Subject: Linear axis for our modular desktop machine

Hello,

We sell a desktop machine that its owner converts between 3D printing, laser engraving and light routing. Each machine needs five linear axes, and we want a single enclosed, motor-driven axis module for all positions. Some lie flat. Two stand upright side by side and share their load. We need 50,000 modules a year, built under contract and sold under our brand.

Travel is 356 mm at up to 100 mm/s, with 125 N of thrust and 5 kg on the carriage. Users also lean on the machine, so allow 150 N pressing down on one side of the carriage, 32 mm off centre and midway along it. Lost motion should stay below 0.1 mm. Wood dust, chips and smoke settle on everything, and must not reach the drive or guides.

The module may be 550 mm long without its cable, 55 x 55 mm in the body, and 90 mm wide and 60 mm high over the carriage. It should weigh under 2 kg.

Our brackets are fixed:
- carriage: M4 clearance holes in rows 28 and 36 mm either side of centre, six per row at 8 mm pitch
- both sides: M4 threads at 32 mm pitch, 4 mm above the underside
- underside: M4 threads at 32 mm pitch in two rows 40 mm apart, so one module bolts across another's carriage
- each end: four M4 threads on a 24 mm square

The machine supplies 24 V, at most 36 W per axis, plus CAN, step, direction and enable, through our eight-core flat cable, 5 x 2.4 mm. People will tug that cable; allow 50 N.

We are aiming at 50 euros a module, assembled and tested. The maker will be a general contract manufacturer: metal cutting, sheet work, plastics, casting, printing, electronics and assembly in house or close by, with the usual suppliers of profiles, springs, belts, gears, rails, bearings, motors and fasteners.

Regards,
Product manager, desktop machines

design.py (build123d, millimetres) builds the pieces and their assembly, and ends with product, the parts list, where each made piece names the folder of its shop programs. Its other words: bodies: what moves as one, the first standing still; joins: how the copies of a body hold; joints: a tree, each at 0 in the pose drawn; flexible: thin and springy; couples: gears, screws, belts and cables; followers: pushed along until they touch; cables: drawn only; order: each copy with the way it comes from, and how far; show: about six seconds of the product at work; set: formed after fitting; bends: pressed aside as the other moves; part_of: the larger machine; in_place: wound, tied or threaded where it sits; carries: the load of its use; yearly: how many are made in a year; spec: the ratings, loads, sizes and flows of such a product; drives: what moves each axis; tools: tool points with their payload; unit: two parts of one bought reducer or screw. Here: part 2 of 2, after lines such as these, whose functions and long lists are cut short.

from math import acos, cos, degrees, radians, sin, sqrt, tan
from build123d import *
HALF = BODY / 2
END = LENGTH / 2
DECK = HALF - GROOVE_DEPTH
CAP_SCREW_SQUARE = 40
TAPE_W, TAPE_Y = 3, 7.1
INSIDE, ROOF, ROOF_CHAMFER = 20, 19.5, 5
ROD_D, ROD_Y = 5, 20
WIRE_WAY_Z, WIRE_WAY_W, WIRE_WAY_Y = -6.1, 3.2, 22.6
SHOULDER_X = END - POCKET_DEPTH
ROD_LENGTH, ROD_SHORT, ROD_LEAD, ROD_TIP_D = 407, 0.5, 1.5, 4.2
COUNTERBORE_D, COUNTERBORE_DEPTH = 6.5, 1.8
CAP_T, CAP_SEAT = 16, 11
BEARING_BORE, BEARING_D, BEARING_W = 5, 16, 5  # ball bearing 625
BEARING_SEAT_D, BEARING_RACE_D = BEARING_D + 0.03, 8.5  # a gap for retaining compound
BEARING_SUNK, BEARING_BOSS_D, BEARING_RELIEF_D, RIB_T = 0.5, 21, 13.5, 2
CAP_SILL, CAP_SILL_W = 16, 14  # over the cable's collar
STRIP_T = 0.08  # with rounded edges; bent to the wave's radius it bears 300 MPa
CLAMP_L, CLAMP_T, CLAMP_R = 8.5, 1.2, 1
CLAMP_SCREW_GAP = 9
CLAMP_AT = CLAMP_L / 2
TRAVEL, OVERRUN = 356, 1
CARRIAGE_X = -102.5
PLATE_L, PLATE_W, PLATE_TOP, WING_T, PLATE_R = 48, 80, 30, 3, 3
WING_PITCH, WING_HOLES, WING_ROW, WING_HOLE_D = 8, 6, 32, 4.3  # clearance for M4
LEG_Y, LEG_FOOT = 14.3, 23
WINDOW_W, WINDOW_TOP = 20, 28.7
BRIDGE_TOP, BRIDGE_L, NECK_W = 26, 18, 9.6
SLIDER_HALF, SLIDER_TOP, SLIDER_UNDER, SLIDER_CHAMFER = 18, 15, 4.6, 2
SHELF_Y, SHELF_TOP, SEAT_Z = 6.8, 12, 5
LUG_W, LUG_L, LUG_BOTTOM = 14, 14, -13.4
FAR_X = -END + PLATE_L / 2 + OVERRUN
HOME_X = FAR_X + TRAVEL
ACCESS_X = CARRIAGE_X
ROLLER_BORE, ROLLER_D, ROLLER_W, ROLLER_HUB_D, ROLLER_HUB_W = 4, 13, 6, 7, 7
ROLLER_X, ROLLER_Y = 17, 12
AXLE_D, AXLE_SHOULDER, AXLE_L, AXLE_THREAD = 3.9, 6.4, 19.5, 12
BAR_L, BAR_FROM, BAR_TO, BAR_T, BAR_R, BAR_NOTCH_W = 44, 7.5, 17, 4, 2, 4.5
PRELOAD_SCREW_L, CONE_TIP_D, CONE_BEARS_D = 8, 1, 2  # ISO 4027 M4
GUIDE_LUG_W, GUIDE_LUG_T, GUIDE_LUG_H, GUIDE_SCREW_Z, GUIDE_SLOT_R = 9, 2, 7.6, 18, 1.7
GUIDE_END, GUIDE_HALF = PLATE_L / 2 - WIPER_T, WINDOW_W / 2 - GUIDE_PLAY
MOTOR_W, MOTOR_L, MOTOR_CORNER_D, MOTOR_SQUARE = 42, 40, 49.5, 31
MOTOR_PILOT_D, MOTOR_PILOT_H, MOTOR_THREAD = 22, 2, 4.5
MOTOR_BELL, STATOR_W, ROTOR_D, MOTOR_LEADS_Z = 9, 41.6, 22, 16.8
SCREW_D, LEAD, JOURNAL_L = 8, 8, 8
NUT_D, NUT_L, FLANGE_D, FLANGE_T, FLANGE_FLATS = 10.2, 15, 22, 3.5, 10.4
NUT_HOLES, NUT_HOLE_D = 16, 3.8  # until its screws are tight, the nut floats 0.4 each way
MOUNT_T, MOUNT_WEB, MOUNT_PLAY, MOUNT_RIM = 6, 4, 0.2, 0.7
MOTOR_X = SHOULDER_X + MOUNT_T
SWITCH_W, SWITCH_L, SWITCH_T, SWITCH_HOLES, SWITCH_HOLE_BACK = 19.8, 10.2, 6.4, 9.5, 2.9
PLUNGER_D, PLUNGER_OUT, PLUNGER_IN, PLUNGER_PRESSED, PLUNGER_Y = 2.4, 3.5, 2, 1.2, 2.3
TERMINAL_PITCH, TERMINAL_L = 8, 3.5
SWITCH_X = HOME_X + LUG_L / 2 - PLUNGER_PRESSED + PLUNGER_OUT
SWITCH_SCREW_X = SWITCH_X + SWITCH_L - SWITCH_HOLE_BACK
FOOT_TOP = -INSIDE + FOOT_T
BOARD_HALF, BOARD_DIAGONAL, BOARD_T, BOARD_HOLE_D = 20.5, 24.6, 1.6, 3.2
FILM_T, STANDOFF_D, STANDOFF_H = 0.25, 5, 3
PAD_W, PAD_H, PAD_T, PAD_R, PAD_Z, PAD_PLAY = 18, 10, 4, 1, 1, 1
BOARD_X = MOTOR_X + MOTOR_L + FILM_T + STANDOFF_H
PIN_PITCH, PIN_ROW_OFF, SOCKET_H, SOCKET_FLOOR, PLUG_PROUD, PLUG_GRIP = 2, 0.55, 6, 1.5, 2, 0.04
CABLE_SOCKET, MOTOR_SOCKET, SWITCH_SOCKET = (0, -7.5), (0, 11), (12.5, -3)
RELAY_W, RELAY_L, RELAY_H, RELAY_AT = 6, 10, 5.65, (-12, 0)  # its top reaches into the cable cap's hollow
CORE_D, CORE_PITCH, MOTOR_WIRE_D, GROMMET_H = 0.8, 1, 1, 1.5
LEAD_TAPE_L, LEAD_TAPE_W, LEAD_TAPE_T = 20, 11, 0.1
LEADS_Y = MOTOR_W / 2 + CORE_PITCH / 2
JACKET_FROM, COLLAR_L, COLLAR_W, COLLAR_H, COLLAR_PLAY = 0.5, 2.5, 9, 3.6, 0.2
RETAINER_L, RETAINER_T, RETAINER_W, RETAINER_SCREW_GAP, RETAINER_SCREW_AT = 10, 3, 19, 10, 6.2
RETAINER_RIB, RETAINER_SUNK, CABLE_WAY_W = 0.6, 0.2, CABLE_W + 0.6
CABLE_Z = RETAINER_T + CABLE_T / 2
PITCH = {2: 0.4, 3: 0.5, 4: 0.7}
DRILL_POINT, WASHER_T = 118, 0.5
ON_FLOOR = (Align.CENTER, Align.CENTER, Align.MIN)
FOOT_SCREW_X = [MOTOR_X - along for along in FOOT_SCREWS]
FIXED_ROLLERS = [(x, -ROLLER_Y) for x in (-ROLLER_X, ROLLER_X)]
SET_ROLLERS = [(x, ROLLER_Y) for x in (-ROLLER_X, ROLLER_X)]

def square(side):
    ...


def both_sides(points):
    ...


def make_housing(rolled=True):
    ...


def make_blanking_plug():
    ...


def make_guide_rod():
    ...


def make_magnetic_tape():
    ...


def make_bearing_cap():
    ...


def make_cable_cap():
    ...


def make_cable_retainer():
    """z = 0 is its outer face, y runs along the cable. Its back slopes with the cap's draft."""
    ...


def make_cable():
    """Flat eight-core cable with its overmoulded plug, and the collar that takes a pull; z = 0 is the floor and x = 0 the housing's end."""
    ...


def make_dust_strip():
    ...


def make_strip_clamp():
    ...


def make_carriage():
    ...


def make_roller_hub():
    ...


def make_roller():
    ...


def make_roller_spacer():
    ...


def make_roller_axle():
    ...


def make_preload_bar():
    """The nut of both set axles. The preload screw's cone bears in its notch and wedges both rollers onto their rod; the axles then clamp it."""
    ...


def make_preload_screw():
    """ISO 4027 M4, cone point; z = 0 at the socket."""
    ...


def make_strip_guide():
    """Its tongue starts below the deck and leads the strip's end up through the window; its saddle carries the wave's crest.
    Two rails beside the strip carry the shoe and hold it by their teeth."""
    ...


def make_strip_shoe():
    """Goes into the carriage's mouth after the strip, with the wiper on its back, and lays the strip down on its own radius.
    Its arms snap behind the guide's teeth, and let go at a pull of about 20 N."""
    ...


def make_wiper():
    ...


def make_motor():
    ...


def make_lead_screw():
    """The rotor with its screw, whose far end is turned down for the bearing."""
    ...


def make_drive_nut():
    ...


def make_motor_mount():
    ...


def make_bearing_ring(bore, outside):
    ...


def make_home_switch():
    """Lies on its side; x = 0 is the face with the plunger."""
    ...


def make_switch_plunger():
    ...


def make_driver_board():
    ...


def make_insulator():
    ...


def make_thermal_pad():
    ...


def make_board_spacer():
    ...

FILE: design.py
def make_lead_tape():
    """Straps the switch's two leads to the motor's side; y = 0 on the stator, z along the leads."""
    high, half = LEADS_Y + CORE_PITCH / 2 - STATOR_W / 2, CORE_PITCH
    under = [(LEAD_TAPE_W / 2, 0), (half, 0), (half, high - 0.4), (half - 0.4, high)]
    over = [(LEAD_TAPE_W / 2, LEAD_TAPE_T), (half + LEAD_TAPE_T, LEAD_TAPE_T), (half + LEAD_TAPE_T, high - 0.35), (half - 0.35, high + LEAD_TAPE_T)]
    with BuildPart() as tape:
        with BuildSketch():
            Polygon(*both_sides(over), *both_sides(under)[::-1], align=None)
        extrude(amount=LEAD_TAPE_L / 2, both=True)
    return tape.part


def make_relay():
    with BuildPart() as relay:
        Box(RELAY_W, RELAY_L, RELAY_H, align=ON_FLOOR)
    return relay.part


def socket_size(pins, rows):
    return (pins - 1) * PIN_PITCH + 3.9, 4.5 + (rows - 1) * 0.5


def make_socket(pins, rows):
    long, wide = socket_size(pins, rows)
    with BuildPart() as socket:
        Box(long, wide, SOCKET_H, align=ON_FLOOR)
        with BuildSketch(Plane.XY.offset(SOCKET_H)):
            Rectangle(long - 1, wide - 1)
            Rectangle(PIN_PITCH, wide / 2, align=(Align.CENTER, Align.MIN))  # keyway
        extrude(amount=SOCKET_FLOOR - SOCKET_H, mode=Mode.SUBTRACT)
    return socket.part


def make_plug(pins, rows):
    long, wide = socket_size(pins, rows)
    with BuildPart() as plug:
        with BuildSketch(Plane.XY.offset(SOCKET_FLOOR)):
            Rectangle(long - 1 + PLUG_GRIP, wide - 1 + PLUG_GRIP)
            Rectangle(PIN_PITCH, wide / 2, align=(Align.CENTER, Align.MIN))  # key
        extrude(amount=SOCKET_H - SOCKET_FLOOR)
        with Locations((0, 0, SOCKET_H)):
            Box(long, wide, PLUG_PROUD, align=ON_FLOOR)
    return plug.part


# ---------------------------------------------------------------- screws and washers

def make_screw(size, length, head, key, socket):
    """head: its outline from the shank outward and up."""
    r, top = size / 2, head[-1][1]
    with BuildPart() as screw:
        with BuildSketch(Plane.XZ):
            Polygon((0, -length), (r - size / 8, -length), (r, size / 8 - length), *head, (0, top), align=None)
        revolve(axis=Axis.Z)
        with BuildSketch(Plane.XY.offset(top)):
            RegularPolygon(key / 2, 6, major_radius=False)
        extrude(amount=-socket, mode=Mode.SUBTRACT)
    return screw.part


def make_cap_screw(size, length, head_d, head_h, key):
    r, edge = head_d / 2, head_h / 10
    return make_screw(size, length, [(size / 2, 0), (r, 0), (r, head_h - edge), (r - edge, head_h)], key, head_h * 0.55)


def make_countersunk_screw(size, length, key):
    return make_screw(size, length, [(size / 2, -0.62 * size), (1.12 * size, 0)], key, size / 2.5)


def make_button_screw(length):
    """ISO 7380 M3."""
    with BuildPart() as screw:
        with BuildSketch(Plane.XZ):
            with BuildLine():
                Polyline((1.3, 1.65), (0, 1.65), (0, -length), (1.15, -length), (1.5, 0.35 - length), (1.5, 0), (2.85, 0), (2.85, 0.3))
                RadiusArc((2.85, 0.3), (1.3, 1.65), -3)
            make_face()
        revolve(axis=Axis.Z)
        with BuildSketch(Plane.XY.offset(1.65)):
            RegularPolygon(1, 6, major_radius=False)
        extrude(amount=-1.1, mode=Mode.SUBTRACT)
    return screw.part


def make_washer():
    """ISO 7089 M3."""
    with BuildPart() as washer:
        Cylinder(3.5, WASHER_T, align=ON_FLOOR)
        Hole(1.6)
    return washer.part


# ---------------------------------------------------------------- assembly

def facing(way, x, y=0, z=0):
    """A place whose z points along way * x and whose y points up; the height is counted from the screw's axis."""
    return Plane((x, y, HALF + z), x_dir=(0, way, 0), z_dir=(way, 0, 0)).location


def upright(x, y=0, z=0, turn=0):
    return Location((x, y, HALF + z), (0, 0, turn))


def inverted(x, y=0, z=0):
    return Location((x, y, HALF + z), (180, 0, 0))


BOARD_FRONT = BOARD_X + BOARD_T
CLAMP_SCREWS = [(way * (END + CLAMP_AT), side * CLAMP_SCREW_GAP / 2) for way in (1, -1) for side in (-1, 1)]
CLAMP_TOP = DECK + STRIP_T + CLAMP_T
ROLLERS = [(CARRIAGE_X + x, y) for x, y in FIXED_ROLLERS + SET_ROLLERS]

if __name__ == "__main__":
    rod, tape, clamp = make_guide_rod(), make_magnetic_tape(), make_strip_clamp()
    guide, shoe, wiper = make_strip_guide(), make_strip_shoe(), make_wiper()
    roller, hub, spacer, axle = make_roller(), make_roller_hub(), make_roller_spacer(), make_roller_axle()
    cap_screw, nut_screw, switch_screw = make_cap_screw(4, 20, 7, 2.8, 2.5), make_cap_screw(3, 10, 5.5, 3, 2.5), make_cap_screw(2, 10, 3.8, 2, 1.5)
    retainer_screw = make_countersunk_screw(2, 6, 1.3)
    clamp_screw, button_screw = make_button_screw(6), make_button_screw(8)
    washer, board_spacer = make_washer(), make_board_spacer()
    assembly = Compound(children=[
        upright(0) * make_housing(),  # Housing-1
        *[facing(-1, SHOULDER_X - ROD_SHORT, y) * rod for y in (-ROD_Y, ROD_Y)],  # Guide rod
        inverted(ACCESS_X, ROLLER_Y, -DECK) * make_blanking_plug(),  # Blanking plug-1
        *[upright(0, y, DECK) * tape for y in (-TAPE_Y, TAPE_Y)],  # Magnetic tape
        facing(1, END) * make_cable_cap(),  # Cable cap-1
        facing(-1, -END) * make_bearing_cap(),  # Bearing cap-1
        *[facing(way, way * (END + CAP_SEAT), y, z) * cap_screw for way in (1, -1) for y, z in square(CAP_SCREW_SQUARE)],  # Cap screw
        upright(0, 0, DECK) * make_dust_strip(),  # Dust strip-1
        *[upright(way * (END + CLAMP_AT), 0, DECK + STRIP_T) * clamp for way in (1, -1)],  # Strip clamp
        *[upright(x, y, CLAMP_TOP) * washer for x, y in CLAMP_SCREWS],  # Clamp washer
        *[upright(x, y, CLAMP_TOP + WASHER_T) * clamp_screw for x, y in CLAMP_SCREWS],  # Clamp screw
        upright(CARRIAGE_X) * make_carriage(),  # Carriage-1
        *[upright(x, y) * roller for x, y in ROLLERS],  # Roller
        *[upright(x, y) * hub for x, y in ROLLERS],  # Roller hub
        *[upright(x, y, ROLLER_HUB_W / 2) * spacer for x, y in ROLLERS],  # Roller spacer
        *[upright(x, y, -ROLLER_HUB_W / 2) * axle for x, y in ROLLERS],  # Roller axle
        upright(CARRIAGE_X, ROLLER_Y, SHELF_TOP) * make_preload_bar(),  # Preload bar-1
        inverted(CARRIAGE_X, ROLLER_Y, SHELF_TOP + (CONE_BEARS_D - CONE_TIP_D) / 2 - PRELOAD_SCREW_L) * make_preload_screw(),  # Preload screw-1
        *[upright(CARRIAGE_X, 0, LEG_FOOT, turn) * guide for turn in (0, 180)],  # Strip guide
        *[facing(way, CARRIAGE_X + way * (BRIDGE_L / 2 + GUIDE_LUG_T), 0, GUIDE_SCREW_Z) * button_screw for way in (1, -1)],  # Guide screw
        *[upright(CARRIAGE_X, 0, LEG_FOOT, turn) * shoe for turn in (0, 180)],  # Strip shoe
        *[facing(way, CARRIAGE_X + way * GUIDE_END, 0, WINDOW_TOP) * wiper for way in (1, -1)],  # Wiper
        facing(-1, CARRIAGE_X - LUG_L / 2) * make_drive_nut(),  # Drive nut-1
        *[facing(-1, CARRIAGE_X - LUG_L / 2 - FLANGE_T, 0, v * NUT_HOLES / 2) * nut_screw for v in (-1, 1)],  # Nut screw
        facing(-1, MOTOR_X) * make_motor(),  # Motor-1
        facing(-1, MOTOR_X) * make_lead_screw(),  # Lead screw-1
        facing(-1, MOTOR_X) * make_motor_mount(),  # Motor mount-1
        *[facing(-1, MOTOR_X - MOUNT_WEB, y, z) * button_screw for y, z in square(MOTOR_SQUARE)],  # Motor screw
        *[inverted(x, 0, COUNTERBORE_DEPTH - HALF) * button_screw for x in FOOT_SCREW_X],  # Foot screw
        facing(-1, -END - BEARING_SUNK) * make_bearing_ring(BEARING_RACE_D, BEARING_D),  # Bearing outer ring-1
        facing(-1, -END - BEARING_SUNK) * make_bearing_ring(BEARING_BORE, BEARING_RACE_D),  # Bearing inner ring-1
        upright(SWITCH_X, 0, FOOT_TOP) * make_home_switch(),  # Home switch-1
        upright(SWITCH_X, PLUNGER_Y, FOOT_TOP + SWITCH_T / 2) * make_switch_plunger(),  # Switch plunger-1
        *[upright(SWITCH_SCREW_X, v * SWITCH_HOLES / 2, FOOT_TOP + SWITCH_T) * switch_screw for v in (-1, 1)],  # Switch screw
        Plane((MOTOR_X + MOTOR_L / 2, STATOR_W / 2, HALF + WIRE_WAY_Z), x_dir=(0, 0, -1), z_dir=(1, 0, 0)).location * make_lead_tape(),  # Lead tape-1
        facing(1, MOTOR_X + MOTOR_L) * make_insulator(),  # Insulator-1
        facing(1, (MOTOR_X + MOTOR_L + BOARD_X - PAD_T) / 2, 0, PAD_Z) * make_thermal_pad(),  # Thermal pad-1
        *[facing(1, BOARD_X - STANDOFF_H, y, z) * board_spacer for y, z in square(MOTOR_SQUARE)],  # Board spacer
        facing(1, BOARD_X) * make_driver_board(),  # Driver board-1
        *[facing(1, BOARD_FRONT, y, z) * button_screw for y, z in square(MOTOR_SQUARE)],  # Board screw
        facing(1, BOARD_FRONT, *CABLE_SOCKET) * make_socket(4, 2),  # Cable socket-1
        facing(1, BOARD_FRONT, *MOTOR_SOCKET) * make_socket(4, 1),  # Motor socket-1
        facing(1, BOARD_FRONT, *SWITCH_SOCKET) * make_socket(2, 1),  # Switch socket-1
        facing(1, BOARD_FRONT, *RELAY_AT) * make_relay(),  # Relay-1
        facing(1, BOARD_FRONT, *CABLE_SOCKET) * make_plug(4, 2),  # Cable plug-1
        facing(1, BOARD_FRONT, *MOTOR_SOCKET) * make_plug(4, 1),  # Motor plug-1
        facing(1, BOARD_FRONT, *SWITCH_SOCKET) * make_plug(2, 1),  # Switch plug-1
        Location((END, 0, 0)) * make_cable(),  # Flat cable-1
        upright(END + RETAINER_L / 2, 0, RETAINER_SUNK - HALF, -90) * make_cable_retainer(),  # Cable retainer-1
        *[inverted(END + RETAINER_SCREW_AT, v * RETAINER_SCREW_GAP / 2, RETAINER_SUNK - HALF) * retainer_screw for v in (-1, 1)],  # Retainer screw
    ])


# ---------------------------------------------------------------- product

def copies(name, count, first=1):
    return [f"{name}-{k}" for k in range(first, first + count)]


def thread(male, size, start, end):
    return {"male": male, "d": size, "pitch": PITCH[size], "from": start, "to": end}


def put(names, way, travel):
    return {"put": names, "from": way, "travel": travel}


def wire(d, colour, *way):
    """way: (x, y, height above the screw's axis) and the direction there."""
    return {"d": d, "finish": f"{colour} plastic", "through": [["frame", [x, y, HALF + z], list(to)] for (x, y, z), to in way]}


PLUS_X, MINUS_X, PLUS_Y, MINUS_Y, UP, DOWN = (1, 0, 0), (-1, 0, 0), (0, 1, 0), (0, -1, 0), (0, 0, 1), (0, 0, -1)
PLUG_TOP = BOARD_FRONT + SOCKET_H + PLUG_PROUD
LOOP_X = PLUG_TOP + 2


def cable_core(pin, row, colour):
    """From the jacket's end, round the cap's sill, into the plug."""
    y, pin_y, pin_z = (1.5 - pin) * CORE_PITCH, CABLE_SOCKET[0] + (1.5 - pin) * PIN_PITCH, CABLE_SOCKET[1] + (row - 0.5) * PIN_PITCH
    low, high = CABLE_Z - HALF + (row - 0.5) * CORE_PITCH, (2 - row) * CORE_PITCH - CAP_SILL
    return wire(CORE_D, colour, ((END + JACKET_FROM, y, low), MINUS_X), ((END, y, low), MINUS_X), ((END - (high - low) / 2, y, (low + high) / 2), UP),
                ((END, y, high), PLUS_X), ((LOOP_X, pin_y, high), PLUS_X), ((LOOP_X + (pin_z - high) / 2, pin_y, (pin_z + high) / 2), UP),
                ((LOOP_X, pin_y, pin_z), MINUS_X), ((PLUG_TOP, pin_y, pin_z), MINUS_X))


def motor_lead(pin, colour):
    y, low = MOTOR_SOCKET[0] + (1.5 - pin) * PIN_PITCH, MOTOR_SOCKET[1] - PIN_ROW_OFF
    return wire(MOTOR_WIRE_D, colour, ((MOTOR_X + MOTOR_L + GROMMET_H, y, MOTOR_LEADS_Z), PLUS_X), ((LOOP_X, y, MOTOR_LEADS_Z), PLUS_X),
                ((LOOP_X + (MOTOR_LEADS_Z - low) / 2, y, (MOTOR_LEADS_Z + low) / 2), DOWN), ((LOOP_X, y, low), MINUS_X), ((PLUG_TOP, y, low), MINUS_X))


def switch_lead(k, colour):
    """From an outer terminal (common, normally closed) across the mount, behind the carriage's stop; through the mount's notch,
    under the tape on the motor, past the board, into the plug."""
    x, y, z = SWITCH_X + SWITCH_L + TERMINAL_L, (1 - 2 * k) * TERMINAL_PITCH, FOOT_TOP + SWITCH_T / 2
    web_x, way_z = MOTOR_X - MOUNT_WEB - CORE_PITCH, WIRE_WAY_Z + (k - 0.5) * CORE_PITCH
    pin_y, pin_z, out_y = SWITCH_SOCKET[0] + (0.5 - k) * PIN_PITCH, SWITCH_SOCKET[1], INSIDE - 1.2
    over_the_other = [((web_x, TERMINAL_PITCH, way_z - 1), (0, 1, 0.3))] * k
    return wire(CORE_D, colour, ((x, y, z), PLUS_X), ((web_x, y + 4.5, z + 2), (0, 1, 0.7 - 0.4 * k)), *over_the_other, ((web_x, LEADS_Y - 3.5, way_z), PLUS_Y),
                ((web_x + 3.5, LEADS_Y, way_z), PLUS_X), ((BOARD_X, LEADS_Y, way_z), PLUS_X),
                ((END + 1, out_y, way_z + 1), PLUS_X), ((LOOP_X, out_y, pin_z + k - 1), PLUS_X),
                ((LOOP_X + (out_y - pin_y) / 2, (out_y + pin_y) / 2, pin_z), MINUS_Y), ((LOOP_X, pin_y, pin_z), MINUS_X), ((PLUG_TOP, pin_y, pin_z), MINUS_X))


ANODISED, BLACK = "#9499ab anodised aluminium", "#1b1d22 paint"
# A linear stepper is built to take its screw's thrust both ways; the bearing in the far cap floats, so that the screw can grow.
DRIVE = ("NEMA 17 linear stepper motor 42 x 40, 1.8 deg, 1.5 A rms, 1.9 ohm, 2.2 mH, 0.4 N m, locked and preloaded thrust bearings for 330 N, "
         "four M3 in each end bell, with Tr8x8 lead screw and brass nut matched to 0.04 backlash")
ROLLER = "double-row gothic-groove track roller bearing 4 x 13 x 7 for a 5 mm rod, sealed, static rating 600 N radial and 250 N axial"
SWITCH = "long-overtravel plunger microswitch 20 x 10 x 6.4, 30 V 0.1 A, 3.4 mm stroke"
TO_FAR, TO_HOME = FAR_X - CARRIAGE_X, HOME_X - CARRIAGE_X
LOCKED = [*zip(copies("Roller axle", 4), ["Carriage-1"] * 2 + ["Preload bar-1"] * 2), ("Preload screw-1", "Carriage-1"),
          *[(screw, holder) for name, count, holder in (("Nut screw", 2, "Carriage-1"), ("Guide screw", 2, "Carriage-1"), ("Motor screw", 4, "Motor-1"),
                                                        ("Board screw", 4, "Motor-1"), ("Foot screw", 2, "Motor mount-1"), ("Switch screw", 2, "Motor mount-1"))
            for screw in copies(name, count)]]

product = {
    "name": "Enclosed linear axis module, 356 mm travel",
    "yearly": 50000,
    "part_of": "modular desktop 3D printer, laser engraver and router",
    "pieces": {
        "Housing": {"folder": "housing", "material": "aluminium 6063-T6", "finish": ANODISED, "set": True},
        "Guide rod": {"folder": "guide_rod", "material": "hardened shaft steel", "finish": "steel"},
        "Cable cap": {"folder": "cable_cap", "material": "aluminium A380", "finish": BLACK},
        "Bearing cap": {"folder": "bearing_cap", "material": "aluminium A380", "finish": BLACK},
        "Dust strip": {"folder": "dust_strip", "material": "stainless spring steel 301", "finish": "#f4f3ee stainless steel", "flexible": True},
        "Strip clamp": {"folder": "strip_clamp", "material": "steel DC01", "finish": "blackened steel"},
        "Carriage": {"folder": "carriage", "material": "aluminium 6063-T6", "finish": ANODISED,
                     "threads": [thread(False, 4, [x, y, SEAT_Z], [x, y, SLIDER_TOP]) for x, y in FIXED_ROLLERS]},
        "Roller axle": {"folder": "roller_axle", "material": "bolt steel 23MnB4", "finish": "nickel",
                        "threads": [thread(True, 4, [0, 0, AXLE_L - AXLE_THREAD], [0, 0, AXLE_L])]},
        "Roller spacer": {"folder": "roller_spacer", "material": "steel DC01", "finish": "zinc steel"},
        "Preload bar": {"folder": "preload_bar", "material": "structural steel S355", "finish": "zinc steel",
                        "threads": [thread(False, 4, [x, 0, 0], [x, 0, BAR_T]) for x, y in SET_ROLLERS]},
        "Strip guide": {"folder": "strip_guide", "material": "acetal (POM)", "finish": "black plastic"},
        "Strip shoe": {"folder": "strip_shoe", "material": "PA6", "finish": "black plastic"},
        "Wiper": {"folder": "wiper", "material": "felt", "finish": "#2b2a2a felt"},
        "Motor mount": {"folder": "motor_mount", "material": "aluminium A380", "finish": "aluminium"},
        "Driver board": {"folder": "driver_board", "material": "FR4", "finish": "green plastic"},
        "Insulator": {"folder": "insulator", "material": "PET", "finish": "white plastic"},
        "Thermal pad": {"folder": "thermal_pad", "material": "silicone", "finish": "#7fa6c9 rubber"},
        "Cable retainer": {"folder": "cable_retainer", "material": "PA6", "finish": "black plastic"},
        "Motor": {"bought": DRIVE, "material": "steel", "finish": "#26272b paint", "grams": 230,
                  "threads": [thread(False, 3, [u, v, z], [u, v, z + way * MOTOR_THREAD])
                              for u, v in square(MOTOR_SQUARE) for z, way in ((0, -1), (-MOTOR_L, 1))]},
        "Lead screw": {"bought": DRIVE, "material": "stainless steel 303", "finish": "stainless steel", "grams": 190},
        "Drive nut": {"bought": DRIVE, "material": "brass C360", "finish": "brass", "grams": 9},
        "Roller": {"bought": ROLLER, "material": "bearing steel 100Cr6", "finish": "steel", "grams": 3.5},
        "Roller hub": {"bought": ROLLER, "material": "bearing steel 100Cr6", "finish": "steel", "grams": 1.5},
        "Bearing outer ring": {"bought": "BEARING 625"},
        "Bearing inner ring": {"bought": "BEARING 625"},
        "Home switch": {"bought": SWITCH, "material": "PBT-GF30", "finish": "black plastic", "grams": 1.6},
        "Switch plunger": {"bought": SWITCH, "material": "acetal (POM)", "finish": "red plastic", "grams": 0.1},
        "Magnetic tape": {"bought": "self-adhesive magnetic tape 3 x 0.3, cut to length", "material": "bonded ferrite", "finish": "#33353f plastic", "grams": 1.5},
        "Lead tape": {"bought": "self-adhesive polyester tape 20 x 0.1, class B, cut to length", "material": "PET", "finish": "yellow plastic", "grams": 0.04},
        "Blanking plug": {"bought": "push-in rubber blanking plug for a 5 mm hole", "material": "rubber NBR", "finish": "black rubber", "grams": 0.1},
        "Flat cable": {"bought": "flat 8-core PVC cable 5 x 2.4, 26 AWG, 2 A, with overmoulded collar and keyed 8-way plug", "material": "soft PVC rubber",
                       "finish": "black rubber", "flexible": True, "grams": 8},
        "Cable socket": {"bought": "JST PHD header B8B-PHDSS, 8-way, 3 A", "material": "PA6", "finish": "white plastic", "grams": 0.4},
        "Motor socket": {"bought": "JST PH header B4B-PH-K, 4-way, 2 A", "material": "PA6", "finish": "white plastic", "grams": 0.3},
        "Switch socket": {"bought": "JST PH header B2B-PH-K, 2-way, 2 A", "material": "PA6", "finish": "white plastic", "grams": 0.2},
        "Relay": {"bought": "signal relay 10 x 6 x 5.65, two changeover contacts for 2 A, 24 V coil", "material": "PBT-GF30", "finish": "black plastic", "grams": 0.8},
        "Cable plug": {"bought": "JST PHD plug PHDR-08VS with crimp contacts", "material": "PA6", "finish": "white plastic", "grams": 0.5},
        "Motor plug": {"bought": "JST PH plug PHR-4 with crimp contacts", "material": "PA6", "finish": "white plastic", "grams": 0.3},
        "Switch plug": {"bought": "JST PH plug PHR-2 with crimp contacts", "material": "PA6", "finish": "white plastic", "grams": 0.2},
        "Board spacer": {"bought": "brass spacer 3.2 x 5 x 3", "material": "brass C360", "finish": "brass", "grams": 0.3},
        "Cap screw": {"bought": "DIN 7984 low head socket cap screw M4x20, A2", "material": "stainless steel 304", "finish": "stainless steel",
                      "grams": 2.4, "threads": [thread(True, 4, [0, 0, 0], [0, 0, -20])]},
        "Preload screw": {"bought": "ISO 4027 cone point set screw M4x8, 45H", "material": "alloy steel 42CrMo4", "finish": "blackened steel",
                          "grams": 0.5, "threads": [thread(True, 4, [0, 0, 0], [0, 0, 2 - CONE_TIP_D / 2 - PRELOAD_SCREW_L])]},
        "Clamp screw": {"bought": "ISO7380 M3x6", "finish": "blackened steel"},
        "Clamp washer": {"bought": "ISO7089 M3", "finish": "blackened steel"},
        "Guide screw": {"bought": "ISO7380 M3x8"},
        "Board screw": {"bought": "ISO7380 M3x8"},
        "Nut screw": {"bought": "ISO4762 M3x10"},
        "Motor screw": {"bought": "ISO7380 M3x8"},
        "Switch screw": {"bought": "ISO4762 M2x10"},
        "Foot screw": {"bought": "ISO7380 M3x8"},
        "Retainer screw": {"bought": "ISO10642 M2x6", "finish": "blackened steel"},
    },
    "bodies": {
        "frame": ["Housing-1"],
        "carriage": ["Carriage-1", "Drive nut-1", *copies("Nut screw", 2), *copies("Roller hub", 4), *copies("Roller spacer", 4),
                     *copies("Roller axle", 4), "Preload bar-1", "Preload screw-1",
                     *copies("Strip guide", 2), *copies("Guide screw", 2), *copies("Strip shoe", 2), *copies("Wiper", 2)],
        "screw": ["Lead screw-1", "Bearing inner ring-1"],
        **{f"roller {k}": [f"Roller-{k}"] for k in range(1, 5)},
        "plunger": ["Switch plunger-1"],
    },
    "joins": [
        *[[tape, "Housing-1", "glue"] for tape in copies("Magnetic tape", 2)],
        *[[rod, "Housing-1", "crimp"] for rod in copies("Guide rod", 2)],
        *[[f"Wiper-{k}", f"Strip shoe-{k}", "glue"] for k in (1, 2)],
        *[[f"Strip shoe-{k}", f"Strip guide-{k}", "snap"] for k in (1, 2)],
        ["Blanking plug-1", "Housing-1", "press"],
        ["Lead tape-1", "Motor-1", "glue"],
        ["Bearing outer ring-1", "Bearing cap-1", "glue"],  # retaining compound
        *[[screw, holder, "glue"] for screw, holder in LOCKED],
        *[[f"{lead} socket-1", "Driver board-1", "solder"] for lead in ("Cable", "Motor", "Switch")],
        ["Relay-1", "Driver board-1", "solder"],
        *[[f"{lead} plug-1", f"{lead} socket-1", "press"] for lead in ("Cable", "Motor", "Switch")],
    ],
    "joints": [
        # the working range, from the home switch; the far cap and the mount's pad stop the carriage 1 mm past it
        {"name": "slide", "type": "slide", "on": "frame", "moves": "carriage", "at": [CARRIAGE_X, 0, HALF], "axis": PLUS_X, "range": [TO_FAR, TO_HOME]},
        {"name": "screw", "type": "hinge", "on": "frame", "moves": "screw", "at": [MOTOR_X, 0, HALF], "axis": PLUS_X},
        *[{"name": f"roller {k}", "type": "hinge", "on": "carriage", "moves": f"roller {k}", "at": [x, y, HALF], "axis": UP}
          for k, (x, y) in enumerate(ROLLERS, 1)],
        {"name": "plunger", "type": "slide", "on": "frame", "moves": "plunger", "at": [SWITCH_X, PLUNGER_Y, HALF + FOOT_TOP + SWITCH_T / 2],
         "axis": PLUS_X, "range": [0, PLUNGER_PRESSED + OVERRUN]},
    ],
    "couples": [
        {"follows": "screw", "drive": "slide", "ratio": -360 / LEAD, "between": ["Lead screw-1", "Drive nut-1"], "unit": True},
        *[{"follows": f"roller {k}", "drive": "slide", "between": [f"Roller-{k}", f"Guide rod-{1 + (y > 0)}"], "friction": True}
          for k, (x, y) in enumerate(ROLLERS, 1)],
    ],
    "followers": [{"joint": "plunger", "between": ["Switch plunger-1", "Carriage-1"], "toward": -1}],
    "bends": [["Dust strip-1", other] for other in ("Carriage-1", *copies("Strip guide", 2), *copies("Strip shoe", 2), *copies("Wiper", 2))],
    # The greased screw (lead angle 20 degrees, friction 0.15) is 66% efficient: 125 N and 8 N of drag ask 0.26 N m. At its full current the motor
    # gives 0.4 N m at low speed, half as much again, and about 0.3 N m at 100 mm/s (750 rpm). Without an encoder, no higher peak is allowed.
    # The screw doesn't lock itself: upright and without current, a load over about 3 kg sinks, so a machine shares it between two modules.
    "drives": [{"joint": "slide", "by": ["Motor-1", "Lead screw-1"], "rated": 125, "peak": 125, "speed": 100, "brake": False}],
    "tools": [{"on": "Carriage-1", "at": [CARRIAGE_X, 0, HALF + PLATE_TOP], "payload_kg": 5}],
    "carries": [{"on": ["Carriage-1"], "newtons": 50}],
    # Supply: 24 V, up to 1.5 A (2 A fuse) from the machine's controller, through the flat cable to J1, with CAN, step, direction and enable.
    #   At full thrust and speed: 20 W at the shaft, 9 W in the windings, 3 W in the iron, 3 W on the board.
    # Logic: 3.3 V, 60 mA from the step-down converter U4 for the controller U2 and the CAN transceiver U3.
    # Motor: two phases of 1.5 A rms (2.1 A peak; 60% of it at rest) from the driver U1, through J2 and its four leads. No brake, no encoder.
    # Relay K1: each normally closed contact shorts one phase. Its coil is fed only with the enable signal on and, by a voltage monitor, above 18 V; U1 is enabled only while
    #   K1 is open. Shorted at 100 mm/s, the motor drives about 1.7 A through the contacts.
    # Home switch: normally closed, through J3 and two leads to an input of U2. The machine's stop button cuts the 24 V.
    "cables": [
        *[cable_core(k // 2, k % 2, colour) for k, colour in enumerate(("red", "black", "yellow", "green", "blue", "white", "orange", "grey"))],
        *[motor_lead(pin, colour) for pin, colour in enumerate(("black", "green", "blue", "red"))],
        *[switch_lead(k, colour) for k, colour in enumerate(("black", "white"))],
    ],
    "order": [
        {"put": ["Housing-1"]},
        put(copies("Guide rod", 2), MINUS_X, 410),  # then the mandrel beds them and rolls the lips
        put(copies("Magnetic tape", 2), UP, 10),
        {"group": "carriage", "steps": [
            {"put": ["Carriage-1"]},
            put(["Preload bar-1"], PLUS_Y, 35),
            put(copies("Roller spacer", 4), DOWN, 25),
            *[put([f"Roller hub-{k}", f"Roller-{k}"], DOWN, 25) for k in range(1, 5)],
            put(copies("Roller axle", 4), DOWN, 35),
            *[put([f"{name}-{k}"], way, 25) for name in ("Strip guide", "Guide screw") for k, way in ((1, PLUS_X), (2, MINUS_X))],
        ]},
        put(["@carriage"], MINUS_X, 160),  # with its two set axles finger-tight
        # The preload is set on the rods, through the hole in the floor: the screw is turned in until the rollers bear, and 20 degrees more
        # (0.04 mm, about 90 N on the housing's walls); then each set axle is run over the same hole and tightened. Wear is taken up likewise.
        put(["Preload screw-1"], DOWN, 40),
        put(["Blanking plug-1"], DOWN, 10),
        {"group": "board", "steps": [
            {"put": ["Driver board-1"]},
            put(["Cable socket-1", "Motor socket-1", "Switch socket-1", "Relay-1"], PLUS_X, 10),
        ]},
        {"group": "mount", "steps": [
            {"put": ["Motor mount-1"]},
            put(["Home switch-1", "Switch plunger-1"], UP, 40),
            put(copies("Switch screw", 2), UP, 40),
        ]},
        {"group": "drive", "steps": [
            {"put": ["Motor-1", "Lead screw-1"]},
            put(["@mount"], MINUS_X, 430),
            put(copies("Motor screw", 4), MINUS_X, 15),
            put(["Insulator-1"], PLUS_X, 10),
            put(["Thermal pad-1"], PLUS_X, 10),
            put(copies("Board spacer", 4), PLUS_X, 10),
            put(["@board"], PLUS_X, 15),
            put(copies("Board screw", 4), PLUS_X, 15),
            put(["Motor plug-1", "Switch plug-1"], PLUS_X, 10),
            put(["Lead tape-1"], PLUS_Y, 10),
        ]},
        put(["@drive"], PLUS_X, 480),  # the bare screw passes through the lug, and the mount's pads stop on the pocket's shoulder
        put(copies("Foot screw", 2), DOWN, 15),
        # The nut is wound on and its screws are started at the open far end. The carriage is run home, where the screw centres the nut,
        # and a long driver tightens them there. The far cap is tightened with the carriage beside it, and so centres on the screw too.
        put(["Drive nut-1"], MINUS_X, 150),
        put(copies("Nut screw", 2), MINUS_X, 150),
        {"group": "far end", "steps": [
            {"put": ["Bearing cap-1"]},
            put(["Bearing outer ring-1", "Bearing inner ring-1"], PLUS_X, 10),
        ]},
        put(["@far end"], MINUS_X, 15),
        put(copies("Cap screw", 4, 5), MINUS_X, 25),
        put(["Cable plug-1"], PLUS_X, 10),
        put(["Cable cap-1"], PLUS_X, 15),
        put(copies("Cap screw", 4), PLUS_X, 25),
        put(["Flat cable-1"], DOWN, 15),
        put(["Cable retainer-1"], DOWN, 10),
        put(copies("Retainer screw", 2), DOWN, 12),
        # Both mouths of the carriage are still open: the strip's end runs up the guide, through the window and out at the other side.
        {"put": ["Dust strip-1"], "in_place": "threaded"},
        *[step for k, way in ((1, PLUS_X), (2, MINUS_X)) for step in (
            {"group": f"shoe {k}", "steps": [{"put": [f"Strip shoe-{k}"]}, put([f"Wiper-{k}"], way, 10)]},
            put([f"@shoe {k}"], way, 20))],
        put(copies("Strip clamp", 2), UP, 10),
        put(copies("Clamp washer", 4), UP, 10),
        put(copies("Clamp screw", 4), UP, 12),
    ],
    "show": [
        {"move": {"slide": TO_HOME}, "seconds": 2.6, "steady": True},
        {"move": {"slide": TO_FAR}, "seconds": 3.6, "steady": True},
        {"move": {"slide": 0}, "seconds": 1.1, "steady": True},
    ],
    "spec": {
        "grams": 1700,
        "size": [None, PLATE_W, HALF + PLATE_TOP],
        "volts": 24, "watts": 36,
        "mates": [["Motor mount-1", "NEMA 17"]],
        "loads": [{"on": "Carriage-1", "newtons": 125, "way": PLUS_X},  # the drive's thrust
                  {"on": "Carriage-1", "newtons": 150, "way": DOWN, "at": [CARRIAGE_X, WING_ROW, HALF + PLATE_TOP]}],  # a hand on one wing
    },
}
